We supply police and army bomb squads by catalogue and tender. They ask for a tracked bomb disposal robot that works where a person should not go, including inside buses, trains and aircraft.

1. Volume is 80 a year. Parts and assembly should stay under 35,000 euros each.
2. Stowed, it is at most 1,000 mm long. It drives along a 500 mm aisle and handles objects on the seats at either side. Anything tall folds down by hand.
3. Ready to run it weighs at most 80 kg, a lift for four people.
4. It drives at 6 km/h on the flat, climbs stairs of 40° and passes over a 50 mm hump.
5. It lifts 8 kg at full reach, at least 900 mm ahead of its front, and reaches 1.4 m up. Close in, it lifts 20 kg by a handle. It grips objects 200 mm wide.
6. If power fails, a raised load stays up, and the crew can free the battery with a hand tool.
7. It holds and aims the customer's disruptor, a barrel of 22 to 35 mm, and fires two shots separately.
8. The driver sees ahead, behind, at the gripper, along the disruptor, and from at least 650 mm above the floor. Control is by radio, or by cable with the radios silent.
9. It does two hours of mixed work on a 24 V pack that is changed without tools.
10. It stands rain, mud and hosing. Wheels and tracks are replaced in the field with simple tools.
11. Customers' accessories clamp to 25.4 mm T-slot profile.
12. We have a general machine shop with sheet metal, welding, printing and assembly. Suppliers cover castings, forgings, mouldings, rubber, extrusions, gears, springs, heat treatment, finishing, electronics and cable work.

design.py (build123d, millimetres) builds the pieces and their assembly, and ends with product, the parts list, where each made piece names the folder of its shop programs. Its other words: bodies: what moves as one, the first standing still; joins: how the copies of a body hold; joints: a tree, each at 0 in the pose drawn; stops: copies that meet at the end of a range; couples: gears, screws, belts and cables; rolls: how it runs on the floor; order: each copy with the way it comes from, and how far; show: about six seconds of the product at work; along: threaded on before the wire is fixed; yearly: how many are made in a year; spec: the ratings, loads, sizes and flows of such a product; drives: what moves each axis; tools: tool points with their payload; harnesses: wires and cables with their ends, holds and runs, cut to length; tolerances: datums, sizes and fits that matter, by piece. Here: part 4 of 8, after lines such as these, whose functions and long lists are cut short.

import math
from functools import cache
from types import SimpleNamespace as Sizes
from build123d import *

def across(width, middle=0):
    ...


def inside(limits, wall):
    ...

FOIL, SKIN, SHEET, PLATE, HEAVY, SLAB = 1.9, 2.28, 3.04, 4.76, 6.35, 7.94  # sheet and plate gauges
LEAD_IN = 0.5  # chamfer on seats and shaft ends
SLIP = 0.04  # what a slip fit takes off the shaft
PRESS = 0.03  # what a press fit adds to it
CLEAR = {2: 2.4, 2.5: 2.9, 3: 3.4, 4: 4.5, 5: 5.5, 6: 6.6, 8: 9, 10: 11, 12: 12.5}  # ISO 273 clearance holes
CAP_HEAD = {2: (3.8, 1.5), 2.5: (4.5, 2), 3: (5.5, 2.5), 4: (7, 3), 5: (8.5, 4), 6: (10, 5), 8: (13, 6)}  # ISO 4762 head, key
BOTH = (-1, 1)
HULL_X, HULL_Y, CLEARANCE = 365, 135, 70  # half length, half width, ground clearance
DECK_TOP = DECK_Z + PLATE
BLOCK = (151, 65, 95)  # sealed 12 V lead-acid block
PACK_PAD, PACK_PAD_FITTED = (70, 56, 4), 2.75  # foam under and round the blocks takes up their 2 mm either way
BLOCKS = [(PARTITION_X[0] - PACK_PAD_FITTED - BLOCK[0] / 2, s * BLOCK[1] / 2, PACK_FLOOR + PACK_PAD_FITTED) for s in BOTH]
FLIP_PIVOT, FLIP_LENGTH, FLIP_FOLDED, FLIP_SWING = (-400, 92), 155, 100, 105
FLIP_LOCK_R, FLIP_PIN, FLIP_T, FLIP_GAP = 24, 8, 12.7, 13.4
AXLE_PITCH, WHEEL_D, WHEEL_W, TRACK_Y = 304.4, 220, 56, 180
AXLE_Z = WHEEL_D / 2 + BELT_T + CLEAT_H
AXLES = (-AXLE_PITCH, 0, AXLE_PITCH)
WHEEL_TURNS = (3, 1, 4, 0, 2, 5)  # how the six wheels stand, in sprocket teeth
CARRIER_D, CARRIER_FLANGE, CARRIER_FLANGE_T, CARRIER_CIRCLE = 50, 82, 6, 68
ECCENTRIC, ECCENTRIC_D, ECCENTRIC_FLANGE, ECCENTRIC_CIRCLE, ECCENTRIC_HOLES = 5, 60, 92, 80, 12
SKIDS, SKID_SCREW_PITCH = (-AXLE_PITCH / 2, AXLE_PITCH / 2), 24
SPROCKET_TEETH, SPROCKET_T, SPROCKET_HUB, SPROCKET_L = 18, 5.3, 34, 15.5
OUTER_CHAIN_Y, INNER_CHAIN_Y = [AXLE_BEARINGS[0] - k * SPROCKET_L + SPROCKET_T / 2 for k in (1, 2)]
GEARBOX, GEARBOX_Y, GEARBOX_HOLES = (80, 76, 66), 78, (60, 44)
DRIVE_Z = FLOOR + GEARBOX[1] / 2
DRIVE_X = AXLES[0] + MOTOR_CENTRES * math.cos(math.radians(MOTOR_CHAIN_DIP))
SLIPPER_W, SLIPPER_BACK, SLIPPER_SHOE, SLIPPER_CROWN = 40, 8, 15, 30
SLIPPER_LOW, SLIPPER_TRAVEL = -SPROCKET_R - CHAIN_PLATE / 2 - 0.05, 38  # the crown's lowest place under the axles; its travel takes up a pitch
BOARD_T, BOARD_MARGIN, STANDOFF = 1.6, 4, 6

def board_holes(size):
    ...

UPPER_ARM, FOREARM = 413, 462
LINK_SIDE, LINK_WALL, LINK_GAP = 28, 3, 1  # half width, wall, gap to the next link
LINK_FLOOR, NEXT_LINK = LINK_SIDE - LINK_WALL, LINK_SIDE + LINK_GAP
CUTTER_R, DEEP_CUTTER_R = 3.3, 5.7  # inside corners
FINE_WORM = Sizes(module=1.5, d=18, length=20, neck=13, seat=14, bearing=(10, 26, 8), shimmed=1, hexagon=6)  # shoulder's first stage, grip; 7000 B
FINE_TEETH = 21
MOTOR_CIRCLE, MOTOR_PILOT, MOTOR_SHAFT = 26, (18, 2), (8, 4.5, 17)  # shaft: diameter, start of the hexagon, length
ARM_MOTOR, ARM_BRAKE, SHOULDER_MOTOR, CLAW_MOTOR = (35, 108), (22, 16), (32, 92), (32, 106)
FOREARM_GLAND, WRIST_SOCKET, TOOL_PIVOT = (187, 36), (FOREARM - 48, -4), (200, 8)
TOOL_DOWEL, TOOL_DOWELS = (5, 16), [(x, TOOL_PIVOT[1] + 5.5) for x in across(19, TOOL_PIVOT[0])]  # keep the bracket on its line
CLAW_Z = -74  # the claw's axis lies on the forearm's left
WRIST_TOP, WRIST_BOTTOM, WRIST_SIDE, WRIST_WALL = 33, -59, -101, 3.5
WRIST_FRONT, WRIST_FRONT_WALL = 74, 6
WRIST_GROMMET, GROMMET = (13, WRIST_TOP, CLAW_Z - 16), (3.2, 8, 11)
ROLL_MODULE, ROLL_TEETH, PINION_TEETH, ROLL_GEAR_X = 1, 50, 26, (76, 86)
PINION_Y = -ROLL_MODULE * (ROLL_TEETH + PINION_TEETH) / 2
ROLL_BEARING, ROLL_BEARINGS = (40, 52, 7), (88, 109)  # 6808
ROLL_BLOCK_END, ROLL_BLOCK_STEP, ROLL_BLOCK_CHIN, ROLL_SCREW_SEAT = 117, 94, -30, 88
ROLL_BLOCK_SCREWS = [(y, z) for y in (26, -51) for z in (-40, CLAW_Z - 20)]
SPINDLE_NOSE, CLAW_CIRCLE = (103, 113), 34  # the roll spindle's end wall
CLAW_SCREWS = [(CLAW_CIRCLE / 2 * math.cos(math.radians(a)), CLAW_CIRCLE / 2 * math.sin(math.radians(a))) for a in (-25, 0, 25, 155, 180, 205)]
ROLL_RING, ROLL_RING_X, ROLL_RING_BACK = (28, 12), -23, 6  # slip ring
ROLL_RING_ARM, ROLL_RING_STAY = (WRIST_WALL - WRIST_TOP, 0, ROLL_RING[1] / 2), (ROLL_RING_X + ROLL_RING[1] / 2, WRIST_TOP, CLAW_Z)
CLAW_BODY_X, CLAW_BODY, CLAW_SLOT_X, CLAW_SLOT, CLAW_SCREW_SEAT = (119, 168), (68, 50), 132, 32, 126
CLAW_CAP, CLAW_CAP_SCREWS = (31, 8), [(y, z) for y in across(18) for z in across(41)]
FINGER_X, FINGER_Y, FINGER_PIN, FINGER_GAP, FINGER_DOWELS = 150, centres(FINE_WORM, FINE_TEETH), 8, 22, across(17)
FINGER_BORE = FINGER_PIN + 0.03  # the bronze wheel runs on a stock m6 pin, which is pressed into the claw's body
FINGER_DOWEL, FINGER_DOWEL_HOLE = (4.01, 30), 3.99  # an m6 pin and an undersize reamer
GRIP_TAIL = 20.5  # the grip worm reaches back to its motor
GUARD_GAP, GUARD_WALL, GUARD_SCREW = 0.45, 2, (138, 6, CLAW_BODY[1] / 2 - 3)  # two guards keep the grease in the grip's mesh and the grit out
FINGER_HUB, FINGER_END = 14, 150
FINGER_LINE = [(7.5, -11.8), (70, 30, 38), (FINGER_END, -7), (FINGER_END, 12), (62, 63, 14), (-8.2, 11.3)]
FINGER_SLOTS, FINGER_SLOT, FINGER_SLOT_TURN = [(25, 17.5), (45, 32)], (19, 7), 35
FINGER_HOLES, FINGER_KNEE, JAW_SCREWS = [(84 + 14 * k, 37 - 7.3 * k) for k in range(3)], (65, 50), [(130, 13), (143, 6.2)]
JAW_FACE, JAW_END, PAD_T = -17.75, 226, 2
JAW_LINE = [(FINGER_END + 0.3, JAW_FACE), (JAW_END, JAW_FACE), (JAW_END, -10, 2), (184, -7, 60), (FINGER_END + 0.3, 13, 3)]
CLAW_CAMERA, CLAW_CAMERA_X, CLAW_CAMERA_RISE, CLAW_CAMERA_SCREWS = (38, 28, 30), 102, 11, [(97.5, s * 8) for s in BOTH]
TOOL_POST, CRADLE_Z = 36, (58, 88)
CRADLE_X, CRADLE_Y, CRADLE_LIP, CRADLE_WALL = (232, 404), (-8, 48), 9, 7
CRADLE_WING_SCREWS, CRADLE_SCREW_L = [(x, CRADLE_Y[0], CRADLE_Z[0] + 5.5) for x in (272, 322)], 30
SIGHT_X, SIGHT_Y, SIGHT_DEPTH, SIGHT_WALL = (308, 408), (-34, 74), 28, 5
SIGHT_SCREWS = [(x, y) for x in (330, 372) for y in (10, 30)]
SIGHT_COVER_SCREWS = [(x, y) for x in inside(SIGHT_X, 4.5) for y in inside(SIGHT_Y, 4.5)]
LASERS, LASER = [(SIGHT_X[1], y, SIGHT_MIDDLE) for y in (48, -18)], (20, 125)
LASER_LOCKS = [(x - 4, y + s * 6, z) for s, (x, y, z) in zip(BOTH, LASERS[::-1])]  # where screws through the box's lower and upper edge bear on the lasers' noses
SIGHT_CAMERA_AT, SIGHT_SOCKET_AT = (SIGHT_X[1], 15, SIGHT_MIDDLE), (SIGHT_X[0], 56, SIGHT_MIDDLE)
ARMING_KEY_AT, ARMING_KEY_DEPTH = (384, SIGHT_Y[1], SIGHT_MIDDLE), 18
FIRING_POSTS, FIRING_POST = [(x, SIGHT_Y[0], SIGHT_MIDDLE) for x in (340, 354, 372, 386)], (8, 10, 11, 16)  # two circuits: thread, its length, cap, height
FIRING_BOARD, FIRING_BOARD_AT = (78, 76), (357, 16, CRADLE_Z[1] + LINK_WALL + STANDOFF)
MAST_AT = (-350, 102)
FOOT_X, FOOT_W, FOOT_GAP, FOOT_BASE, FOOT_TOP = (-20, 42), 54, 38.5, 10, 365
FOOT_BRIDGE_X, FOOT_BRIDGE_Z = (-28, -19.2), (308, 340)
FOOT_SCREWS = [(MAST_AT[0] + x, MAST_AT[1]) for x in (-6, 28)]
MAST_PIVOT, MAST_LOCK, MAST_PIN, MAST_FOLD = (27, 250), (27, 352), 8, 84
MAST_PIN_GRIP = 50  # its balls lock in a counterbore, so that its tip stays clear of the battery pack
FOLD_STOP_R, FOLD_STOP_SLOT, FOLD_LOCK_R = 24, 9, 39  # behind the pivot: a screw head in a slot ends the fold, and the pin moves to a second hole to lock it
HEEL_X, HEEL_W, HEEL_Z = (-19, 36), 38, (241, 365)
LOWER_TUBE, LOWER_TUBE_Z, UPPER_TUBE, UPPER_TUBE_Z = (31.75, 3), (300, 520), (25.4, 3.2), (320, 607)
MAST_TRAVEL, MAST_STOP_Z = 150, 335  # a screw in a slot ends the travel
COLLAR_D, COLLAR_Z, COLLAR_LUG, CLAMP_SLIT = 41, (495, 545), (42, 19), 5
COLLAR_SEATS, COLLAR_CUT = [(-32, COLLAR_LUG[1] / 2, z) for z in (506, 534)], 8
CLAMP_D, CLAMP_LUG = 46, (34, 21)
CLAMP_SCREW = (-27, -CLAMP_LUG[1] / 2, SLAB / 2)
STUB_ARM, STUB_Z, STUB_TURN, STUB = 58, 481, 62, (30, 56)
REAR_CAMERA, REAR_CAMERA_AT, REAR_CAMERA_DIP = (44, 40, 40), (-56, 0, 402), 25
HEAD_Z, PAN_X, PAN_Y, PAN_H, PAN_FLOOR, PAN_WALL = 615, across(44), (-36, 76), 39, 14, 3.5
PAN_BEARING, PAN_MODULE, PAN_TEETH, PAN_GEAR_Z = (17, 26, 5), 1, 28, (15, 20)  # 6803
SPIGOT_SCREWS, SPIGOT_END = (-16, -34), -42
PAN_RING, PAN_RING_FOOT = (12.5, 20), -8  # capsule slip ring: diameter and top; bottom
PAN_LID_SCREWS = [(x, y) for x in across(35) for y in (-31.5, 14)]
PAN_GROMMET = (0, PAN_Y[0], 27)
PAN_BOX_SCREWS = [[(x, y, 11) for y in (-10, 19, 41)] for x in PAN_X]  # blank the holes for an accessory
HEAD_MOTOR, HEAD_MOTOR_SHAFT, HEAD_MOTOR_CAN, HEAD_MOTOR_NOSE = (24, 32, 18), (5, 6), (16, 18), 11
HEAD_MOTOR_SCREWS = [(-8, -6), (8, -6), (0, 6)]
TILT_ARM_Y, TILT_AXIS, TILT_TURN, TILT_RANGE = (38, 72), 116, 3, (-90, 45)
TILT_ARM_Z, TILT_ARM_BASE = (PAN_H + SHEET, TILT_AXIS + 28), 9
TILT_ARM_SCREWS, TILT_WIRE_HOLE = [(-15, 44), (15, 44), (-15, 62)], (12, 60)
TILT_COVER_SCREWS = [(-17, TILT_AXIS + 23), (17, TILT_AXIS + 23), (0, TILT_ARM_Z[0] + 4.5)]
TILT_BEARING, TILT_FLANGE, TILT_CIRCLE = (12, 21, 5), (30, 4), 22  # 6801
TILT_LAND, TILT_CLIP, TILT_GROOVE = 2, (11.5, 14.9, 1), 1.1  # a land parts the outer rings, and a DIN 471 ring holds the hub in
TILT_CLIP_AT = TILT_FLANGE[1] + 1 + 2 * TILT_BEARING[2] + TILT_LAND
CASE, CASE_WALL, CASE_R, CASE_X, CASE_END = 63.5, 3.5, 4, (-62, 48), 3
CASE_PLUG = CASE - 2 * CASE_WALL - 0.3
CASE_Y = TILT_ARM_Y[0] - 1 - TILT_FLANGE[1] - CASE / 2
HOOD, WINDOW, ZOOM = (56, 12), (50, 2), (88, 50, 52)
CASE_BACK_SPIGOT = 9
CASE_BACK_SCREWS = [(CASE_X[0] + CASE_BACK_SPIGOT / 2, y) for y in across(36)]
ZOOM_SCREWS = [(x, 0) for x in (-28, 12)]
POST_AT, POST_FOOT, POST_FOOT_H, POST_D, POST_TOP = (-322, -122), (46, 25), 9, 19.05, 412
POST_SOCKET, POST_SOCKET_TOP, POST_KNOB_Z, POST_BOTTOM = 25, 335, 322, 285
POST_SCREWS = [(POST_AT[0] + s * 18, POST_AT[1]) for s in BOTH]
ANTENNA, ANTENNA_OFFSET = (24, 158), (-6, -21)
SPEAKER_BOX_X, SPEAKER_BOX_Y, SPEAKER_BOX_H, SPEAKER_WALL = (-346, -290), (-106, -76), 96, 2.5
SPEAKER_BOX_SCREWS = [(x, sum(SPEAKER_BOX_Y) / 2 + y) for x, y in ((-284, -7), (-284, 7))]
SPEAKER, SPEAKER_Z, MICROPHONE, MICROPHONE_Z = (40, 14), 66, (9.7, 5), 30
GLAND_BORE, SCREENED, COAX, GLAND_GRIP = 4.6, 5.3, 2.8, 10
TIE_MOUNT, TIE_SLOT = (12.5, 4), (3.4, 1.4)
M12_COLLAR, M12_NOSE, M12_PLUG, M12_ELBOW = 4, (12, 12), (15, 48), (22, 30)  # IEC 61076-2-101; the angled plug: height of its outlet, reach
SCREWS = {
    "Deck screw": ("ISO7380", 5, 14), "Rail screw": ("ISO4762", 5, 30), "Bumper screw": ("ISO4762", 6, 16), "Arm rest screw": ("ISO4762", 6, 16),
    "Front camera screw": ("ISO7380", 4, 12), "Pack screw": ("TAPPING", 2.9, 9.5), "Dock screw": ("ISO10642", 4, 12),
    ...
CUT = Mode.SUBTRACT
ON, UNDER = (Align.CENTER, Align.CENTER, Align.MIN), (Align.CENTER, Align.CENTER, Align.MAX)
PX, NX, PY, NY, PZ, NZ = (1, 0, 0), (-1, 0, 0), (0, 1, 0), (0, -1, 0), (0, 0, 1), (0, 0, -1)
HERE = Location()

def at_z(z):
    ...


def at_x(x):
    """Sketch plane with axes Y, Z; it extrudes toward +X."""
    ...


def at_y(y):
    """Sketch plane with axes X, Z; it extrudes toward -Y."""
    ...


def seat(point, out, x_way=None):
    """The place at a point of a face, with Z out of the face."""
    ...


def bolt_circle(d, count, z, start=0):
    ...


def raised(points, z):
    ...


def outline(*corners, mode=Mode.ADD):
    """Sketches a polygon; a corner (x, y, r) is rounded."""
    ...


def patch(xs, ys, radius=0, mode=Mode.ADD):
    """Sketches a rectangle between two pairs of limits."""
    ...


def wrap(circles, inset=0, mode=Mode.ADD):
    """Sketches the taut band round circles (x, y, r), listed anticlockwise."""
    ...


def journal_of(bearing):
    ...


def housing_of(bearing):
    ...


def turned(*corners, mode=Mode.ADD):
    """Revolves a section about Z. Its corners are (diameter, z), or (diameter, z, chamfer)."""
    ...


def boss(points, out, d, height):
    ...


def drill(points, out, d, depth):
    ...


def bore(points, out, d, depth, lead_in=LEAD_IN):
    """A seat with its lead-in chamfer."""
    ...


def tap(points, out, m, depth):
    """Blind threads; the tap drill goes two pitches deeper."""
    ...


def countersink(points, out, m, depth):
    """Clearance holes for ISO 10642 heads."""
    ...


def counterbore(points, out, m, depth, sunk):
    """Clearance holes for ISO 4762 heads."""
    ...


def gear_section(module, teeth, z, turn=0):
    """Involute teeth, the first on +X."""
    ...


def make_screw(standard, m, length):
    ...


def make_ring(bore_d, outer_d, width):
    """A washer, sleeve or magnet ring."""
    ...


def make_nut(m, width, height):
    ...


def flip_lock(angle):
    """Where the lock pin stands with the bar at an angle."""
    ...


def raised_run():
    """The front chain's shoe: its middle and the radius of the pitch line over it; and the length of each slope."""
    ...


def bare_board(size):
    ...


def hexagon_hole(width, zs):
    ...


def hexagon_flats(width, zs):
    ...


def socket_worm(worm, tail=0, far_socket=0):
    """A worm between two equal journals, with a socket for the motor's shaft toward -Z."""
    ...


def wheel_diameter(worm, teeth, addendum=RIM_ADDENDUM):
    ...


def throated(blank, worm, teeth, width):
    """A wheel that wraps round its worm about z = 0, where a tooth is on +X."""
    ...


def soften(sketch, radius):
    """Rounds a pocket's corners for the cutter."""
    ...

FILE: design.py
def make_roll_block():
    """Covers the roll gears and carries the spindle's bearings."""
    sides, (rear, front) = (WRIST_SIDE - 3, -NEXT_LINK), ROLL_BEARINGS
    with BuildPart() as block:
        for bottom, end in ((WRIST_BOTTOM, ROLL_BLOCK_STEP), (ROLL_BLOCK_CHIN, ROLL_BLOCK_END)):
            with BuildSketch(at_x(WRIST_FRONT)):
                patch((bottom, WRIST_TOP), sides, 3)
            extrude(amount=end - WRIST_FRONT)
        for y, teeth in ((0, ROLL_TEETH), (PINION_Y, PINION_TEETH)):
            drill([(WRIST_FRONT, y, CLAW_Z)], NX, ROLL_MODULE * (teeth + 2) + 2, rear - WRIST_FRONT)
        bore([(rear, 0, CLAW_Z)], NX, housing_of(ROLL_BEARING), ROLL_BEARING[2])
        bore([(ROLL_BLOCK_END, 0, CLAW_Z)], PX, housing_of(ROLL_BEARING), ROLL_BLOCK_END - front)
        drill([(front, 0, CLAW_Z)], PX, ROLL_BEARING[1] - 4, front - rear)
        counterbore([(ROLL_BLOCK_END, *p) for p in ROLL_BLOCK_SCREWS], PX, 4, ROLL_BLOCK_END, ROLL_BLOCK_END - ROLL_SCREW_SEAT)
        tap([(x, WRIST_TOP, CLAW_Z + z) for x, z in CLAW_CAMERA_SCREWS], PY, 3, 6)
    return block.part


def make_roll_spindle():
    """The roll gear and, inside it, the grip motor's seat."""
    journal, (rear, gear) = journal_of(ROLL_BEARING), ROLL_GEAR_X
    with BuildPart() as spindle:
        extrude(gear_section(ROLL_MODULE, ROLL_TEETH, rear), amount=gear - rear, dir=PZ)
        turned((0, gear), (journal + 3.6, gear), (journal + 3.6, ROLL_BEARINGS[0]), (journal, ROLL_BEARINGS[0]), (journal, SPINDLE_NOSE[1], LEAD_IN), (0, SPINDLE_NOSE[1]))
        bore([(0, 0, rear)], NZ, CLAW_MOTOR[0] + 1, SPINDLE_NOSE[0] - rear)
        wall = SPINDLE_NOSE[1] - SPINDLE_NOSE[0]
        drill([(0, 0, SPINDLE_NOSE[1])], PZ, MOTOR_PILOT[0], wall)
        countersink(bolt_circle(MOTOR_CIRCLE, 4, SPINDLE_NOSE[1], 45), PZ, 3, wall)
        tap(raised(CLAW_SCREWS, SPINDLE_NOSE[1]), PZ, 3, 7.8)
    return spindle.part


def make_roll_spacer():
    return make_ring(ROLL_BEARING[0] + 0.2, ROLL_BEARING[0] + 4, ROLL_BEARINGS[1] - ROLL_BEARINGS[0] - ROLL_BEARING[2])


def make_roll_pinion():
    with BuildPart() as pinion:
        extrude(gear_section(ROLL_MODULE, PINION_TEETH, ROLL_GEAR_X[0]), amount=ROLL_GEAR_X[1] - ROLL_GEAR_X[0], dir=PZ)
        boss([(0, 0, ROLL_GEAR_X[0])], NZ, 12, ROLL_GEAR_X[0] - WRIST_FRONT + WRIST_FRONT_WALL - MOTOR_SHAFT[1])
        hexagon_hole(FINE_WORM.hexagon, (0, ROLL_GEAR_X[1]))
    return pinion.part


def make_roll_ring_stator():
    """Its torque arm is screwed to the housing's wall."""
    with BuildPart() as stator:
        turned((0, 0), (ROLL_RING[0], 0, 1), ROLL_RING, (18.06, ROLL_RING[1]), (18.06, ROLL_RING_BACK), (0, ROLL_RING_BACK))
        boss([ROLL_RING_ARM], PX, 8, WRIST_TOP - WRIST_WALL - 12)
        drill([ROLL_RING_ARM], NX, 3, 8)
    return stator.part


def make_roll_ring_rotor():
    with BuildPart() as rotor:
        boss([(0, 0, ROLL_RING_BACK)], PZ, 18, SPINDLE_NOSE[0] - CLAW_MOTOR[1] - ROLL_RING_X - ROLL_RING_BACK)
    return rotor.part


def make_claw_body():
    """A fork round the grip worm; its spigot enters the front roll bearing."""
    (rear, front), bearing_x = CLAW_BODY_X, FINGER_X - FINE_WORM.seat - FINE_WORM.bearing[2]
    shoulder = ROLL_BEARINGS[1] + ROLL_BEARING[2]
    with BuildPart() as body:
        with BuildSketch(at_x(rear)):
            RectangleRounded(*CLAW_BODY, 4)
        extrude(amount=front - rear)
        boss([(rear, 0, 0)], NX, ROLL_BEARING[0] + 3.6, rear - shoulder)
        boss([(shoulder, 0, 0)], NX, ROLL_BEARING[0] - SLIP, shoulder - SPINDLE_NOSE[1])
        chamfer(body.faces().sort_by(Axis.X)[0].edges(), 0.3)
        with BuildSketch(at_x(CLAW_SLOT_X)):
            Rectangle(CLAW_BODY[0], CLAW_SLOT)
        extrude(amount=front, mode=CUT)
        with BuildSketch(at_x(CLAW_SLOT_X)):
            for s in BOTH:
                patch((s * CLAW_CAP[0] / 2, s * CLAW_BODY[0]), across(CLAW_SLOT), 5)
        extrude(amount=-GUARD_WALL - 0.3, mode=CUT)
        for s in BOTH:
            counterbore([(GUARD_SCREW[0], s * GUARD_SCREW[1], s * CLAW_BODY[1] / 2)], (0, 0, s), 3, (CLAW_BODY[1] - CLAW_SLOT) / 2, CLAW_BODY[1] / 2 - GUARD_SCREW[2])
        drill([(CLAW_SLOT_X, 0, 0)], PX, housing_of(FINE_WORM.bearing), CLAW_SLOT_X - bearing_x)
        drill([(CLAW_SLOT_X, 0, 0)], PX, FINE_WORM.bearing[1] - 7, CLAW_SLOT_X)
        counterbore([(CLAW_SLOT_X, *p) for p in CLAW_SCREWS], PX, 3, CLAW_SLOT_X, CLAW_SLOT_X - CLAW_SCREW_SEAT)
        bore([(FINGER_X, s * FINGER_Y, CLAW_BODY[1] / 2) for s in BOTH], PZ, FINGER_PIN - PRESS, CLAW_BODY[1])
        tap([(front, *p) for p in CLAW_CAP_SCREWS], PX, 4, 9.5)
    return body.part


def make_claw_cap():
    start, (width, thickness), bearing_x = CLAW_BODY_X[1], CLAW_CAP, FINGER_X + FINE_WORM.seat + FINE_WORM.bearing[2]
    with BuildPart() as cap:
        with BuildSketch(at_x(start)):
            RectangleRounded(width, CLAW_BODY[1], 3)
        extrude(amount=thickness)
        bore([(start, 0, 0)], NX, housing_of(FINE_WORM.bearing), bearing_x - start)
        drill([(bearing_x, 0, 0)], NX, FINE_WORM.bearing[1] - 6, 0.6)
        counterbore([(start + thickness, *p) for p in CLAW_CAP_SCREWS], PX, 4, thickness, 4.2)
    return cap.part


def make_grip_worm():
    return socket_worm(FINE_WORM, GRIP_TAIL)


def finger_wheel_blank():
    with BuildPart() as blank:
        Cylinder(wheel_diameter(FINE_WORM, FINE_TEETH) / 2, FINGER_GAP)
        bore([(0, 0, FINGER_GAP / 2)], PZ, FINGER_BORE, FINGER_GAP)
        drill([(0, y, FINGER_GAP / 2) for y in FINGER_DOWELS], PZ, FINGER_DOWEL_HOLE, FINGER_GAP)
    return blank.part


def make_finger_wheel():
    """The teeth run out between two plain rims, which close the guard."""
    return throated(finger_wheel_blank(), FINE_WORM, FINE_TEETH, FINGER_GAP)


def make_grip_guard():
    """Lies between one finger's plates, round its wheel and half of the worm."""
    room, length = wheel_diameter(FINE_WORM, FINE_TEETH) / 2 + GUARD_GAP, inside((CLAW_SLOT_X, CLAW_BODY_X[1]), 0.1)
    with BuildPart() as guard:
        with BuildSketch():
            patch(length, (0, FINGER_Y))
            with Locations((FINGER_X, FINGER_Y)):
                Circle(room + GUARD_WALL)
        extrude(amount=FINGER_GAP / 2 - 0.3, both=True)
        with BuildSketch():
            patch(length, (0, FINGER_Y - FINGER_HUB - 0.5))
        extrude(amount=CLAW_SLOT / 2, both=True)
        drill([(FINGER_X, FINGER_Y, CLAW_SLOT / 2)], PZ, 2 * room, CLAW_SLOT)
        half = [(FINE_WORM.d + 2 * FINE_WORM.module + 1, FINE_WORM.length / 2 + 0.5), (FINE_WORM.neck + 1, FINE_WORM.length / 2 + 0.5), (FINE_WORM.neck + 1, FINE_WORM.seat - 0.5),
                (FINE_WORM.bearing[1] + 0.4, FINE_WORM.seat - 0.5), (FINE_WORM.bearing[1] + 0.4, length[1] - FINGER_X), (0, length[1] - FINGER_X)]
        with BuildPart(mode=Mode.PRIVATE) as worm_room:
            turned(*[(d, -z) for d, z in half[::-1]], *half)
        add(Pos(FINGER_X, 0) * WORM_LIE * worm_room.part, mode=CUT)
        drill([GUARD_SCREW], PZ, 2.3, SCREWS["Guard screw"][2])
    return guard.part


def make_finger_plate():
    with BuildPart() as plate:
        with BuildSketch():
            outline(*FINGER_LINE)
            Circle(FINGER_HUB)
            with Locations(*FINGER_SLOTS):
                SlotOverall(*FINGER_SLOT, rotation=FINGER_SLOT_TURN, mode=CUT)
        extrude(amount=PLATE)
        drill([(0, 0, PLATE)], PZ, FINGER_PIN + 0.5, PLATE)
        drill([(x, 0, PLATE) for x in FINGER_DOWELS], PZ, FINGER_DOWEL_HOLE, PLATE)
        drill(raised([*FINGER_HOLES, FINGER_KNEE, *JAW_SCREWS], PLATE), PZ, CLEAR[4], PLATE)
    return plate.part


def make_jaw():
    with BuildPart() as jaw:
        with BuildSketch():
            outline(*JAW_LINE)
        extrude(amount=FINGER_GAP / 2 + PLATE, both=True)
        with BuildSketch() as tongue:
            wrap([(*JAW_SCREWS[0], 6.5), (FINGER_END + 8, -1.6, 6.5)])
            outline(*JAW_LINE)
            for y in (-5, 10):
                fillet(tongue.vertices().sort_by_distance((FINGER_END, y))[0], CUTTER_R)
        extrude(amount=FINGER_GAP / 2, both=True)
        drill(raised(JAW_SCREWS, FINGER_GAP / 2), PZ, 4, FINGER_GAP)  # tapped
    return jaw.part


def make_jaw_pad():
    with BuildPart() as pad:
        Box(JAW_END - FINGER_END - 2, FINGER_GAP + 2 * PLATE - 1.5, PAD_T, align=ON)
    return pad.part


def make_claw_camera():
    """Box camera with LEDs, on a foot that reaches back; it looks along +X."""
    length, height, width = CLAW_CAMERA
    with BuildPart() as camera:
        with BuildSketch(at_x(0)):
            patch((0, height), across(width), 3)
        extrude(amount=length)
        with BuildSketch(at_x(0)):
            patch((0, 4), across(width - 6))
        extrude(amount=-9)
        bore([(length, height / 2, 0)], PX, 16, 3, 2.5)
        drill([(x - CLAW_CAMERA_X, 4, z) for x, z in CLAW_CAMERA_SCREWS], PY, CLEAR[3], 4)
    return camera.part


def make_claw_camera_riser():
    with BuildPart() as riser:
        with BuildSketch():
            patch((CLAW_CAMERA_X - 9, ROLL_BLOCK_END - 1), across(CLAW_CAMERA[2] - 4), 3)
        extrude(amount=CLAW_CAMERA_RISE)
        drill(raised(CLAW_CAMERA_SCREWS, CLAW_CAMERA_RISE), PZ, CLEAR[3], CLAW_CAMERA_RISE)
    return riser.part


@cache
def make_grommet():
    """For a wall between z = 0 and z = -3.5."""
    bore_d, hole, lip = GROMMET
    with BuildPart() as grommet:
        turned((bore_d, -WRIST_WALL - 1.5), (hole + 1, -WRIST_WALL - 1.5, 0.5), (hole + 1, -WRIST_WALL), (hole, -WRIST_WALL), (hole, 0), (lip, 0), (lip, 2, 1), (bore_d, 2))
    return grommet.part


# ==== Tool bracket ====
def make_tool_post():
    with BuildPart() as post:
        turned((CLEAR[10], 0), (TOOL_POST, 0, 1), (TOOL_POST, CRADLE_Z[0] - LINK_SIDE, 1), (CLEAR[10], CRADLE_Z[0] - LINK_SIDE))
        for z, out in ((0, NZ), (CRADLE_Z[0] - LINK_SIDE, PZ)):
            drill([(x - TOOL_PIVOT[0], y - TOOL_PIVOT[1], z) for x, y in TOOL_DOWELS], out, TOOL_DOWEL[0], TOOL_DOWEL[1] / 2)
    return post.part


def make_tool_cradle():
    with BuildPart() as cradle:
        with BuildSketch(at_z(CRADLE_Z[0])):
            wrap([(*TOOL_PIVOT, TOOL_PIVOT[1] - CRADLE_Y[0]), (CRADLE_X[1] - 2, CRADLE_Y[0] + 2, 2), (CRADLE_X[1] - 2, CRADLE_Y[1] - 2, 2), (CRADLE_X[0] + 24, CRADLE_Y[1] - 12, 12)])
        extrude(amount=CRADLE_Z[1] - CRADLE_Z[0])
        with BuildSketch(at_z(CRADLE_Z[0])):
            patch((CRADLE_X[0], FOREARM), inside(CRADLE_Y, CRADLE_LIP), 18)
        extrude(amount=CRADLE_Z[1] - CRADLE_Z[0] - CRADLE_WALL, mode=CUT)
        drill([(*TOOL_PIVOT, CRADLE_Z[1])], PZ, CLEAR[10], CRADLE_Z[1])
        drill(raised(TOOL_DOWELS, CRADLE_Z[0]), NZ, TOOL_DOWEL[0] + 0.1, TOOL_DOWEL[1] / 2 + 0.5)
        drill(raised(SIGHT_SCREWS, CRADLE_Z[1]), PZ, 5, CRADLE_WALL)  # tapped
        drill(CRADLE_WING_SCREWS, NY, 6, CRADLE_LIP)  # tapped
    return cradle.part


@cache
def make_wing_screw(m, length):
    with BuildPart() as screw:
        turned((0, -length), (m, -length, LEAD_IN), (m, 0), (13, 0), (10, 8, 1), (0, 8))
        with BuildSketch(Plane.XZ):
            outline((-4, 1), (4, 1), (18, 8, 4), (13, 17.5, 4), (3, 7), (-3, 7), (-13, 17.5, 4), (-18, 8, 4))
        extrude(amount=1.25, both=True)
    return screw.part


def make_sight_box():
    top = CRADLE_Z[1] + SIGHT_DEPTH
    with BuildPart() as box:
        with BuildSketch(at_z(CRADLE_Z[1])):
            patch(SIGHT_X, SIGHT_Y, 4)
        extrude(amount=SIGHT_DEPTH)
        with BuildSketch(at_z(CRADLE_Z[1] + LINK_WALL)):
            patch(inside(SIGHT_X, SIGHT_WALL + 2), inside(SIGHT_Y, SIGHT_WALL - 1), 5.8)
        extrude(amount=SIGHT_DEPTH, mode=CUT)
        drill(raised(SIGHT_SCREWS, top), PZ, CLEAR[5], SIGHT_DEPTH)
        tap(raised(SIGHT_COVER_SCREWS, top), PZ, 3, 6.5)
        drill([*LASERS, SIGHT_CAMERA_AT], PX, 12, SIGHT_WALL + 2)  # tapped M12 x 1.5
        drill([SIGHT_SOCKET_AT], NX, 12, SIGHT_WALL + 2)  # tapped M12 x 1.5
        drill([ARMING_KEY_AT], PY, 12, SIGHT_WALL)  # tapped M12 x 1.5
        drill(FIRING_POSTS, NY, FIRING_POST[0], SIGHT_WALL)  # tapped
        with Locations(FIRING_BOARD_AT):
            drill(raised(board_holes(FIRING_BOARD), -STANDOFF), PZ, 3, LINK_WALL)  # tapped
        for (x, y, z), edge, out in zip(LASER_LOCKS, SIGHT_Y, (NY, PY)):
            drill([(x, edge, z)], out, 3, abs(edge - y) + 3)  # tapped
        drill([(x, SIGHT_Y[1], z)], PY, CLEAR[3], SIGHT_Y[1] - y - 10)  # clears the long screw's plain shank
    return box.part


def make_sight_cover():
    with BuildPart() as cover:
        with BuildSketch():
            patch(SIGHT_X, SIGHT_Y, 4)
        extrude(amount=SKIN)
        drill(raised(SIGHT_COVER_SCREWS, SKIN), PZ, CLEAR[3], SKIN)
    return cover.part


def make_firing_board():
    return bare_board(FIRING_BOARD)


def make_firing_post():
    """Insulated binding post; the thread points to -Z."""
    m, length, cap, height = FIRING_POST
    with BuildPart() as post:
        turned((0, -length), (m, -length, LEAD_IN), (m, 0), (cap, 0), (cap, 4), (4, 4), (4, 6), (cap, 6), (cap - 1, height, 1), (0, height))
    return post.part


def make_arming_switch():
    """Safe, with its key out; the thread points to -Z."""
    with BuildPart() as switch:
        turned((0, -ARMING_KEY_DEPTH), (10, -ARMING_KEY_DEPTH), (10, -9), (12, -9), (12, 0), (15, 0), (14, 4), (10, 4), (10, 9, 1), (0, 9))
        with Locations((0, 0, 9)):
            Box(5, 1.5, 6, align=UNDER, mode=CUT)
    return switch.part


def make_laser():
    d, length = LASER
    with BuildPart() as laser:
        turned((0, -9), (12, -9, LEAD_IN), (12, 0), (d + 4, 0), (d + 4, 8, 1), (d - 3, 8), (d - 3, 0.45 * length), (d, 0.47 * length), (d, 0.6 * length), (d - 3, 0.62 * length),
               (d - 3, 0.78 * length), (d, 0.8 * length), (d, length, 1), (8, length), (8, length - 4), (0, length - 4))
    return laser.part


def make_sight_camera():
    with BuildPart() as camera:
        turned((0, -9), (12, -9, LEAD_IN), (12, 0), (24, 0), (24, 26, 1), (18, 26), (14, 23), (0, 23))
    return camera.part


# ==== Camera mast ====
def behind_pivot(radius, y, fold=0):
    """A point of the heel, with the mast folded by an angle."""
    return MAST_PIVOT[0] - radius * math.cos(math.radians(fold)), y, MAST_PIVOT[1] + radius * math.sin(math.radians(fold))


def make_mast_foot():
    """Two cheeks on a base; the bridge between them stops the mast upright and carries the star knob."""
    (rear, front), (low, high) = FOOT_X, FOOT_BRIDGE_Z
    with BuildPart() as foot:
        with BuildSketch(at_y(FOOT_W / 2)):
            outline((rear + 5, DECK_TOP), (front, DECK_TOP), (front, FOOT_TOP, 6), (rear, FOOT_TOP, 4), (rear, high + 8, 9), (FOOT_BRIDGE_X[0], high), (FOOT_BRIDGE_X[0], low),
                    (rear, low - 8, 9), (rear, DECK_TOP + 5))
        extrude(amount=FOOT_W)
        for start, zs in ((FOOT_BRIDGE_X[1], (DECK_TOP + FOOT_BASE, 2 * FOOT_TOP)), (FOOT_BRIDGE_X[0], (DECK_TOP + FOOT_BASE, low)), (FOOT_BRIDGE_X[0], (high, 2 * FOOT_TOP))):
            with BuildSketch(at_x(start)):
                patch(across(FOOT_GAP), zs, 8.5)
            extrude(amount=front - start, mode=CUT)
        locks = [(MAST_LOCK[0], -FOOT_W / 2, MAST_LOCK[1]), behind_pivot(FOLD_LOCK_R, -FOOT_W / 2, MAST_FOLD)]
        drill(locks, NY, MAST_PIN + 0.2, FOOT_W)
        drill(locks, NY, MAST_PIN + 3, FOOT_W - MAST_PIN_GRIP)
        play = math.degrees((FOLD_STOP_SLOT - CAP_HEAD[5][0]) / 2 / FOLD_STOP_R)
        with BuildSketch(at_y(FOOT_W / 2)):
            with BuildLine(mode=Mode.PRIVATE) as path:
                CenterArc(MAST_PIVOT, FOLD_STOP_R, 180 - MAST_FOLD + play, MAST_FOLD + 1)
            SlotArc(path.edge(), FOLD_STOP_SLOT)
        extrude(amount=FOOT_W / 2, mode=CUT)
        drill([(MAST_PIVOT[0], FOOT_W / 2, MAST_PIVOT[1])], PY, MAST_PIN + 0.2, FOOT_W / 2)
        drill([(MAST_PIVOT[0], 0, MAST_PIVOT[1])], PY, MAST_PIN, FOOT_W / 2)  # tapped
        drill([(x - MAST_AT[0], 0, DECK_TOP) for x, y in FOOT_SCREWS], NZ, CLEAR[6], FOOT_BASE)
        drill([MAST_KNOB], NX, 6, FOOT_BRIDGE_X[1] - FOOT_BRIDGE_X[0])  # tapped
    return foot.part


def make_mast_heel():
    with BuildPart() as heel:
        with BuildSketch(at_y(HEEL_W / 2)):
            outline((HEEL_X[0], HEEL_Z[0], 2), (HEEL_X[1], HEEL_Z[0], 8.5), (HEEL_X[1], HEEL_Z[1], 4), (HEEL_X[0], HEEL_Z[1]))
        extrude(amount=HEEL_W)
        bore([(0, 0, HEEL_Z[1])], PZ, LOWER_TUBE[0] + 0.15, HEEL_Z[1] - LOWER_TUBE_Z[0])
        bore([(0, 0, HEEL_Z[0])], NZ, 25, LOWER_TUBE_Z[0] - HEEL_Z[0], 2.5)
        drill([*[(x, HEEL_W / 2, z) for x, z in (MAST_PIVOT, MAST_LOCK)], behind_pivot(FOLD_LOCK_R, HEEL_W / 2)], PY, MAST_PIN + 0.2, HEEL_W)
        drill([behind_pivot(FOLD_STOP_R, HEEL_W / 2)], PY, 5, HEEL_W / 2)  # tapped
    return heel.part


def tube(section, zs):
    add(Pos(0, 0, zs[0]) * make_ring(section[0] - 2 * section[1], section[0], zs[1] - zs[0]))


def make_lower_mast_tube():
    with BuildPart() as mast:
        tube(LOWER_TUBE, LOWER_TUBE_Z)
        with BuildSketch(at_x(0)):
            with Locations((0, MAST_STOP_Z + MAST_TRAVEL / 2)):
                SlotOverall(MAST_TRAVEL + 4, 4.2, rotation=90)
        extrude(amount=LOWER_TUBE[0], mode=CUT)
    return mast.part


def make_upper_mast_tube():
    with BuildPart() as mast:
        tube(UPPER_TUBE, UPPER_TUBE_Z)
        drill([(UPPER_TUBE[0] / 2, 0, MAST_STOP_Z)], PX, 4, 4)  # tapped
        drill([(UPPER_TUBE[0] / 2, 0, HEAD_Z + z) for z in SPIGOT_SCREWS], PX, CLEAR[4], 4)
    return mast.part


def clamp_outline(d, lug):
    """A ring with two lugs toward -X."""
    with BuildSketch(mode=Mode.PRIVATE) as shape:
        Circle(d / 2)
        patch((-lug[0], 0), across(lug[1]), 2)
        fillet(shape.vertices().sort_by_distance((-d / 2 + 2, 0))[:2], 5)
    add(shape.sketch)


def clamp_screw_holes(points, out, m, width):
    drill(points, out, m, width)  # the far lug is tapped
    drill(points, out, CLEAR[m], width / 2)


def make_mast_collar():
    """A screw clamps it on the lower tube, a knob on the sliding one."""
    low, high = COLLAR_Z
    with BuildPart() as collar:
        with BuildSketch(at_z(low)):
            clamp_outline(COLLAR_D, COLLAR_LUG)
            patch((-COLLAR_LUG[0], 0), across(CLAMP_SLIT), mode=CUT)
        extrude(amount=high - low)
        drill([(0, 0, high)], PZ, UPPER_TUBE[0] + SLIP, high - low)
        drill([(0, 0, low)], NZ, LOWER_TUBE[0] + SLIP, LOWER_TUBE_Z[1] - low)
        with BuildSketch(at_y(COLLAR_D / 2)):  # parts the two pairs of lugs
            patch((-2 * COLLAR_LUG[0], 2 - COLLAR_D / 2), across(COLLAR_CUT, LOWER_TUBE_Z[1]), 3.5)
        extrude(amount=COLLAR_D, mode=CUT)
        clamp_screw_holes(COLLAR_SEATS, PY, 5, COLLAR_LUG[1])
    return collar.part


def clamp_cuts():
    with BuildSketch(mode=Mode.PRIVATE) as opening:
        Circle((LOWER_TUBE[0] + SLIP) / 2)
        patch((-CLAMP_LUG[0], 0), across(CLAMP_SLIT))
    extrude(opening.sketch, amount=SLAB, mode=CUT)
    clamp_screw_holes([CLAMP_SCREW], NY, 4, CLAMP_LUG[1])

def make_data_antenna_bracket():
    with BuildPart() as bracket:
        with BuildSketch():
            clamp_outline(CLAMP_D, CLAMP_LUG)
            wrap([(0, 0, CLAMP_D / 2), (STUB_ARM, 0, STUB[0] / 2)])
        extrude(amount=SLAB)
        clamp_cuts()
        drill([(STUB_ARM, 0, SLAB)], PZ, 12, SLAB)  # tapped M12 x 1.5
    return bracket.part


def make_rear_camera_bracket():
    """Its arm reaches along +X, beside the camera."""
    reach, side = -REAR_CAMERA_AT[0], REAR_CAMERA[1] / 2
    with BuildPart() as bracket:
        with BuildSketch():
            clamp_outline(CLAMP_D, CLAMP_LUG)
            outline((0, 0), (CLAMP_D / 2, 0), (CLAMP_D / 2, side, 4), (reach + 8, side), (reach + 8, side + 9, 3), (2, side + 9, 10), (-14.2, 18))
        extrude(amount=SLAB)
        clamp_cuts()
        drill([(reach, side + 9, SLAB / 2)], PY, CLEAR[4], 9)
    return bracket.part


def make_rear_camera():
    """Sealed drive camera with an infrared ring; it looks along +X."""
    length, width, height = REAR_CAMERA
    with BuildPart() as camera:
        Box(length, width, height)
        fillet(camera.edges().filter_by(Axis.X), 8)
        boss([(length / 2, 0, 0)], PX, width - 2, 7)
        drill([(length / 2 + 7, 0, 0)], PX, width - 7, 4)
        boss([(length / 2, 0, 0)], PX, 14, 5.5)
        boss([(length / 2, y, z) for y, z, x in bolt_circle(24, 12, 0)], PX, 4, 5)
        drill([(0, width / 2, 0)], PY, 4, 9)
    return camera.part


def make_antenna(d, length):
    """Sheathed antenna on an M12 x 1.5 base with an SMA socket under it."""
    with BuildPart() as antenna:
        turned((0, -12), (12, -12, 1), (12, 0), (d, 0), (d - 1, length, 3), (0, length))
    return antenna.part


# ==== Pan-tilt head ====
def make_pan_spigot():
    plug, journal, collar = UPPER_TUBE[0] - 2 * UPPER_TUBE[1] - 0.2, journal_of(PAN_BEARING), UPPER_TUBE_Z[1] - HEAD_Z
    with BuildPart() as spigot:
        turned((9, SPIGOT_END, 1), (plug, SPIGOT_END, 1), (plug, collar), (28, collar), (28, -1, 1), (journal + 2.6, -1), (journal + 2.6, 0), (journal, 0),
               (journal, PAN_GEAR_Z[1], LEAD_IN), (PAN_RING[0] + 0.1, PAN_GEAR_Z[1]), (PAN_RING[0] + 0.1, PAN_RING_FOOT), (9, PAN_RING_FOOT))
        drill([(plug / 2, 0, z) for z in SPIGOT_SCREWS], PX, 4, plug / 2)  # tapped
    return spigot.part


def make_pan_gear():
    """Pressed on the spigot; the pinion walks round it."""
    with BuildPart() as gear:
        extrude(gear_section(PAN_MODULE, PAN_TEETH, PAN_GEAR_Z[0]), amount=PAN_GEAR_Z[1] - PAN_GEAR_Z[0], dir=PZ)
        boss([(0, 0, PAN_FLOOR)], PZ, PAN_BEARING[0] + 4, 1)
        bore([(0, 0, PAN_FLOOR)], NZ, PAN_BEARING[0] - PRESS, PAN_GEAR_Z[1], 0.3)
    return gear.part


def make_pan_pinion():
    with BuildPart() as gear:
        extrude(gear_section(PAN_MODULE, PAN_TEETH, PAN_GEAR_Z[0]), amount=PAN_GEAR_Z[1] - PAN_GEAR_Z[0], dir=PZ)
        hexagon_hole(HEAD_MOTOR_SHAFT[0], PAN_GEAR_Z)
    return gear.part


def make_pan_box():
    with BuildPart() as box:
        with BuildSketch():
            patch(PAN_X, PAN_Y, 3)
        extrude(amount=PAN_H)
        with BuildSketch(mode=Mode.PRIVATE) as room:
            patch(inside(PAN_X, PAN_WALL), inside(PAN_Y, PAN_WALL))
            with Locations(*PAN_LID_SCREWS):
                Circle(3.6, mode=CUT)
            pocket = soften(room.sketch, CUTTER_R)
        extrude(Pos(0, 0, PAN_FLOOR) * pocket, amount=PAN_H, dir=PZ, mode=CUT)
        bore([(0, 0, 0)], NZ, housing_of(PAN_BEARING), PAN_BEARING[2])
        bore([(0, 0, PAN_FLOOR)], PZ, housing_of(PAN_BEARING), PAN_BEARING[2])
        drill([(0, 0, PAN_FLOOR)], PZ, PAN_BEARING[1] - 3, PAN_FLOOR)
        tap(raised(PAN_LID_SCREWS, PAN_H), PZ, 3, 6)
        for points, out in zip(PAN_BOX_SCREWS, (NX, PX)):
            tap(points, out, 4, 7.2)
        drill([PAN_GROMMET], NY, GROMMET[1], PAN_WALL)
    return box.part


def make_pan_lid():
    """Carries the pan motor below and the tilt arm above."""
    with BuildPart() as lid:
        with BuildSketch():
            patch(PAN_X, PAN_Y, 3)
        extrude(amount=SHEET)
        drill(raised(PAN_LID_SCREWS, SHEET), PZ, CLEAR[3], SHEET)
        countersink([(x, y + PAN_MODULE * PAN_TEETH, SHEET) for x, y in HEAD_MOTOR_SCREWS], PZ, 3, SHEET)
        countersink(raised(TILT_ARM_SCREWS, 0), NZ, 4, SHEET)
        drill([(*TILT_WIRE_HOLE, SHEET)], PZ, 9, SHEET)
    return lid.part


def make_head_motor():
    """Flat worm gearmotor: its back lies on z = 0, its shaft points to -Z, its can toward +Y."""
    width, length, thickness = HEAD_MOTOR
    with BuildPart() as motor:
        with BuildSketch():
            patch(across(width), (-HEAD_MOTOR_NOSE, length - HEAD_MOTOR_NOSE), 3)
        extrude(amount=-thickness)
        boss([(0, length - HEAD_MOTOR_NOSE, -thickness / 2)], PY, *HEAD_MOTOR_CAN)
        drill([(0, 0, -thickness)], NZ, 6.06, 10)
        drill(raised(HEAD_MOTOR_SCREWS, 0), PZ, 3, 6.5)
    return motor.part


def make_head_motor_shaft():
    face, (hexagon, length) = -HEAD_MOTOR[2], HEAD_MOTOR_SHAFT
    with BuildPart() as shaft:
        turned((0, face - length), (6, face - length, LEAD_IN), (6, face + 10), (0, face + 10))
        hexagon_flats(hexagon, (face - length, face - 1))
    return shaft.part


def make_pan_ring_stator():
    with BuildPart() as stator:
        turned((0, PAN_RING_FOOT), (PAN_RING[0], PAN_RING_FOOT), PAN_RING, (6.06, PAN_RING[1]), (6.06, 4), (0, 4))
    return stator.part


def make_pan_ring_rotor():
    """Its tab reaches the pan box's wall, which takes it round."""
    with BuildPart() as rotor:
        boss([(0, 0, 4)], PZ, 6, PAN_RING[1])
        with BuildSketch(at_z(PAN_RING[1] + 1.5)):
            patch((0, PAN_X[1] - PAN_WALL), across(5))
        extrude(amount=2.5)
    return rotor.part


def tilt_arm_outline():
    outline((PAN_X[0], TILT_ARM_Z[0]), (PAN_X[1], TILT_ARM_Z[0]), (PAN_X[1], TILT_ARM_Z[1], 4), (PAN_X[0], TILT_ARM_Z[1], 4))


def make_tilt_arm():
    near, far = TILT_ARM_Y
    floor = far - HEAD_MOTOR[2] - 0.5
    with BuildPart() as arm:
        with BuildSketch(at_y(far)):
            tilt_arm_outline()
        extrude(amount=far - near)
        with BuildSketch(at_y(far)):
            patch(inside(PAN_X, PAN_WALL), (TILT_ARM_Z[0] + TILT_ARM_BASE, TILT_AXIS + 18), 5)
        extrude(amount=far - floor, mode=CUT)
        bore([(0, near, TILT_AXIS)], NY, housing_of(TILT_BEARING), TILT_BEARING[2])
        bore([(0, floor, TILT_AXIS)], PY, housing_of(TILT_BEARING), floor - near - TILT_BEARING[2] - TILT_LAND)
        drill([(0, near, TILT_AXIS)], NY, TILT_BEARING[1] - 4, far - near)
        tap(raised(TILT_ARM_SCREWS, TILT_ARM_Z[0]), NZ, 4, 10.5)
        drill([(*TILT_WIRE_HOLE, TILT_ARM_Z[0])], NZ, 9, TILT_ARM_BASE + 3)
        tap([(x, far, z) for x, z in TILT_COVER_SCREWS], PY, 3, 6)
    return arm.part


def make_tilt_cover():
    """Carries the tilt motor."""
    with BuildPart() as cover:
        with BuildSketch():
            tilt_arm_outline()
            patch(PAN_X, (0, TILT_ARM_Z[0] + 0.4), mode=CUT)
        extrude(amount=SHEET)
        drill(raised(TILT_COVER_SCREWS, SHEET), PZ, CLEAR[3], SHEET)
        countersink([(x, TILT_AXIS - y, 0) for x, y in HEAD_MOTOR_SCREWS], NZ, 3, SHEET)
    return cover.part


def make_tilt_hub():
    """Its flange lies on the camera case at z = 0."""
    (flange, thickness), journal = TILT_FLANGE, journal_of(TILT_BEARING)
    end = TILT_ARM_Y[1] - HEAD_MOTOR[2] - 1 - CASE_Y - CASE / 2
    with BuildPart() as hub:
        turned((0, 0), (flange, 0), (flange, thickness, LEAD_IN), (journal + 2.6, thickness), (journal + 2.6, thickness + 1), (journal, thickness + 1),
               (journal, TILT_CLIP_AT), (TILT_CLIP[0], TILT_CLIP_AT), (TILT_CLIP[0], TILT_CLIP_AT + TILT_GROOVE), (journal, TILT_CLIP_AT + TILT_GROOVE), (journal, end, LEAD_IN), (0, end))
        drill([(0, 0, end)], PZ, HEAD_MOTOR_SHAFT[0], HEAD_MOTOR_SHAFT[1] + 2)
        hexagon_hole(HEAD_MOTOR_SHAFT[0], (end - HEAD_MOTOR_SHAFT[1], end))
        drill(bolt_circle(TILT_CIRCLE, 3, 0), NZ, 3, thickness)  # tapped
    return hub.part


def make_camera_case():
    """A length of square tube; the tilt axis is its Y."""
    with BuildPart() as case:
        with BuildSketch(at_x(CASE_X[0])):
            RectangleRounded(CASE, CASE, CASE_R)
            RectangleRounded(CASE - 2 * CASE_WALL, CASE - 2 * CASE_WALL, CASE_R - CASE_WALL, mode=CUT)
        extrude(amount=CASE_X[1] - CASE_X[0])
        drill([(0, -CASE / 2, 0)], NY, GROMMET[1], CASE_WALL)  # tapped
        with Locations(seat((0, CASE / 2, 0), PY, PX)):
            drill(bolt_circle(TILT_CIRCLE, 3, 0), PZ, CLEAR[3], CASE_WALL)
        drill(raised(ZOOM_SCREWS + CASE_BACK_SCREWS, -CASE / 2), NZ, CLEAR[3], CASE_WALL)
    return case.part


def case_end(spigot):
    """A plate over z = 0, with a spigot below it for the tube."""
    for size, radius, depth in ((CASE, CASE_R, CASE_END), (CASE_PLUG, 2, -spigot)):
        with BuildSketch(mode=Mode.PRIVATE) as section:
            RectangleRounded(size, size, radius)
        extrude(section.sketch, amount=depth)


def make_camera_back():
    with BuildPart() as back:
        case_end(CASE_BACK_SPIGOT)
        tap([(y, CASE_PLUG / 2, CASE_X[0] - x) for x, y in CASE_BACK_SCREWS], PY, 3, 6)
    return back.part


def make_camera_front():
    top = CASE_END + HOOD[1]
    with BuildPart() as front:
        case_end(5)
        boss([(0, 0, CASE_END)], PZ, *HOOD)
        drill([(0, 0, top)], PZ, WINDOW[0] + 0.4, HOOD[1])
        drill([(0, 0, top)], PZ, WINDOW[0] - 6, 2 * top)
    return front.part


def make_camera_gland():
    cable, m, width = GROMMET
    with BuildPart() as gland:
        turned((cable, -CASE_WALL), (m, -CASE_WALL, LEAD_IN), (m, 6, 1.5), (cable, 6))
        add(make_nut(cable, width, 3))
    return gland.part


def make_camera_window():
    with BuildPart() as window:
        Cylinder(WINDOW[0] / 2, WINDOW[1], align=ON)
    return window.part


def make_zoom_camera():
    with BuildPart() as camera:
        with Locations((-8, 0)):
            Box(*ZOOM, align=ON)
        boss([(ZOOM[0] / 2 - 8, 0, CASE / 2 - CASE_WALL)], PX, 42, 6)
        drill(raised(ZOOM_SCREWS, 0), NZ, 3, 6)
    return camera.part


# ==== Video antenna and speaker ====
def make_antenna_foot():
    with BuildPart() as foot:
        with BuildSketch(at_y(POST_FOOT[1] / 2)):
            side = [(POST_FOOT[0] / 2 + 1, DECK_TOP), (POST_FOOT[0] / 2 + 1, DECK_TOP + POST_FOOT_H), (POST_SOCKET / 2 - 4, DECK_TOP + POST_FOOT_H, 5),
                    (POST_SOCKET / 2 - 4, POST_BOTTOM - 20, 20), (POST_SOCKET / 2 + 3, POST_BOTTOM - 4), (POST_SOCKET / 2 + 3, POST_SOCKET_TOP)]
            outline(*side, *[(-c[0], *c[1:]) for c in side[::-1]])
        extrude(amount=POST_FOOT[1])
        bore([(0, 0, POST_SOCKET_TOP)], PZ, POST_D + 0.15, POST_SOCKET_TOP - POST_BOTTOM)
        drill([(x - POST_AT[0], 0, DECK_TOP) for x, y in POST_SCREWS], NZ, CLEAR[5], POST_FOOT_H)
        drill([(POST_SOCKET / 2 + 3, 0, POST_KNOB_Z)], PX, 6, POST_SOCKET / 2)  # tapped
    return foot.part


def make_antenna_post():
    with BuildPart() as post:
        turned((0, POST_BOTTOM), (POST_D, POST_BOTTOM, 1), (POST_D, POST_TOP), (0, POST_TOP))
        tap([(0, 0, POST_TOP)], PZ, 5, 12)
    return post.part


def make_antenna_plate():
    with BuildPart() as plate:
        with BuildSketch():
            wrap([(0, 0, 12), (*ANTENNA_OFFSET, 13)])
        extrude(amount=HEAVY)
        countersink([(0, 0, HEAVY)], PZ, 5, HEAVY)
        drill([(*ANTENNA_OFFSET, HEAVY)], PZ, 12, HEAVY)  # tapped M12 x 1.5
    return plate.part


def make_speaker_box():
    """Open below, where it stands on the deck. The speaker and the microphone face right."""
    (rear, front), (right, left), middle = SPEAKER_BOX_X, SPEAKER_BOX_Y, sum(SPEAKER_BOX_X) / 2
    with BuildPart() as box:
        for wall, mode in ((0, Mode.ADD), (SPEAKER_WALL, CUT)):
            with BuildSketch(at_y(left - wall)):
                outline((rear + wall, 0), (front - wall, 0), (front - wall, SPEAKER_BOX_H - wall, 24 - wall), (rear + wall, SPEAKER_BOX_H - wall, 8 - wall))
            extrude(amount=left - right - 2 * wall, mode=mode)
        with BuildSketch():
            patch((front - 2, front + 12), SPEAKER_BOX_Y)
        extrude(amount=3.5)
        drill(raised(SPEAKER_BOX_SCREWS, 3.5), PZ, CLEAR[4], 3.5)
        grille = [(0, 0, 0), *bolt_circle(13, 6, 0), *bolt_circle(26, 12, 0), (0, MICROPHONE_Z - SPEAKER_Z, 0)]
        drill([(middle + x, right, SPEAKER_Z + z) for x, z, y in grille], NY, 3.5, SPEAKER_WALL)
        drill([(rear, sum(SPEAKER_BOX_Y) / 2, MICROPHONE_Z)], NX, GLAND_BORE + 0.4, SPEAKER_WALL)
    return box.part


def make_speaker():
    with BuildPart() as speaker:
        turned((0, 3), (SPEAKER[0] - 8, 0), (SPEAKER[0], 0), (SPEAKER[0], 3), (22, 8), (22, SPEAKER[1]), (0, SPEAKER[1]))
    return speaker.part


# ==== Wiring ====
@cache
def make_tie_mount():
    """The wires run along X."""
    size, height = TIE_MOUNT
    with BuildPart() as mount:
        Box(size, size, 1.3, align=ON)
        Box(7, 5, height, align=ON)
        with Locations((0, 0, 1.3)):
            Box(TIE_SLOT[0], size, TIE_SLOT[1], align=ON, mode=CUT)
    return mount.part


@cache
def make_m12_socket():
    with BuildPart() as socket:
        turned((0, -9), (12, -9, LEAD_IN), (*M12_NOSE, LEAD_IN), (0, M12_NOSE[1]))
        add(make_nut(10, 15, M12_COLLAR))
    return socket.part


def make_m12_plug(angled):
    """As it stands on its socket; the angled one's cable leaves along +X."""
    d, top = M12_PLUG[0], M12_ELBOW[0] + 7 if angled else M12_PLUG[1]
    with BuildPart() as plug:
        turned((M12_NOSE[0], M12_COLLAR), (d, M12_COLLAR, LEAD_IN), (d, M12_NOSE[1] + 2), (d - 1.5, M12_NOSE[1] + 2), (d - 1.5, top, 1.5), (0, top), (0, M12_NOSE[1]), M12_NOSE)
        if angled:
            boss([(0, 0, M12_ELBOW[0])], PX, 10, M12_ELBOW[1])
    return plug.part


# ==== Places ====
def screws(name, points, out, frame=HERE):
    """Copies of a screw, their heads on the points and toward out."""
    return [frame * seat(p, out) * make_screw(*SCREWS[name]) for p in points]


UPRIGHT = Rot(90, 0, 0)  # X forward, Y up, Z to the right
FLIP = UPRIGHT * Pos(*FLIP_PIVOT) * Rot(0, 0, FLIP_FOLDED)
FLIP_PIN_AT = UPRIGHT * Pos(*flip_lock(FLIP_FOLDED), FLIP_GAP / 2 + HEAVY)
FLIP_SIDE = FLIP_GAP / 2 + HEAVY
PACK_PADS = [Pos(*block) * seat(p, inward, long_way) * Pos(0, 0, -PACK_PAD_FITTED) for s, block in zip(BOTH, BLOCKS) for end in BOTH for p, inward, long_way in (
    ((end * BLOCK[0] / 4, 0, 0), PZ, PX), ((end * BLOCK[0] / 2, 0, BLOCK[2] / 2 - 5), (-end, 0, 0), PZ), ((end * BLOCK[0] / 4, s * BLOCK[1] / 2, BLOCK[2] / 2 - 5), (0, -s, 0), PZ))]
SIDES = [Rot(90, 0, 0), Rot(-90, 0, 0)]  # right, left: Z points outward
TRACKS = [Pos(0, 0, AXLE_Z) * side * Pos(0, 0, TRACK_Y) for side in SIDES]
CARRIERS = [Pos(x, 0, AXLE_Z) * side for side in SIDES for x in AXLES]
FIXED_CARRIERS, ECCENTRICS = CARRIERS[:2] + CARRIERS[3:5], [place * Pos(ECCENTRIC, 0) for place in CARRIERS[2::3]]
CARRIER_SCREWS = [*[bolt_circle(CARRIER_CIRCLE, 4, 0, 45)] * 2, [(x + ECCENTRIC, y) for x, y, z in bolt_circle(ECCENTRIC_CIRCLE, 4, 0)]] * 2
TOOTH = 360 / SPROCKET_TEETH
WHEELS = [place * Rot(0, 0, TOOTH * teeth) for place, teeth in zip(CARRIERS, WHEEL_TURNS)]
DRIVES = [Pos(DRIVE_X, 0, DRIVE_Z) * side * Pos(0, 0, GEARBOX_Y) for side in SIDES]
SPROCKETS = [place for k, drive in zip((0, 3), DRIVES) for place in (  # on each side: motor, rear (two), middle (two), front
    drive * Pos(0, 0, INNER_CHAIN_Y - GEARBOX_Y) * Rot(180, 0, 0),
    *[WHEELS[k + axle] * Pos(0, 0, y) for axle, y in ((0, INNER_CHAIN_Y), (0, OUTER_CHAIN_Y), (1, OUTER_CHAIN_Y), (1, INNER_CHAIN_Y), (2, INNER_CHAIN_Y))])]
SKID_PLACES = [Pos(x, s * HULL_Y, 0) * Rot(0, 0, 90 - 90 * s) for s in BOTH for x in SKIDS]
SKID_SCREWS = [(x, SHEET, z) for z in across(SKID_SCREW_PITCH, AXLE_Z) for x in across(SKID_SCREW_PITCH)]
SLIPPER_Z = (AXLE_Z + SLIPPER_LOW, AXLE_Z + raised_run()[0].Y + SLIPPER_CROWN)
GEARBOX_PLATES = [Pos(DRIVE_X, s * (GEARBOX_Y - GEARBOX[2] / 2), CLEARANCE) for s in BOTH]
AXLE_WASHER = (6.6, 28, 3)
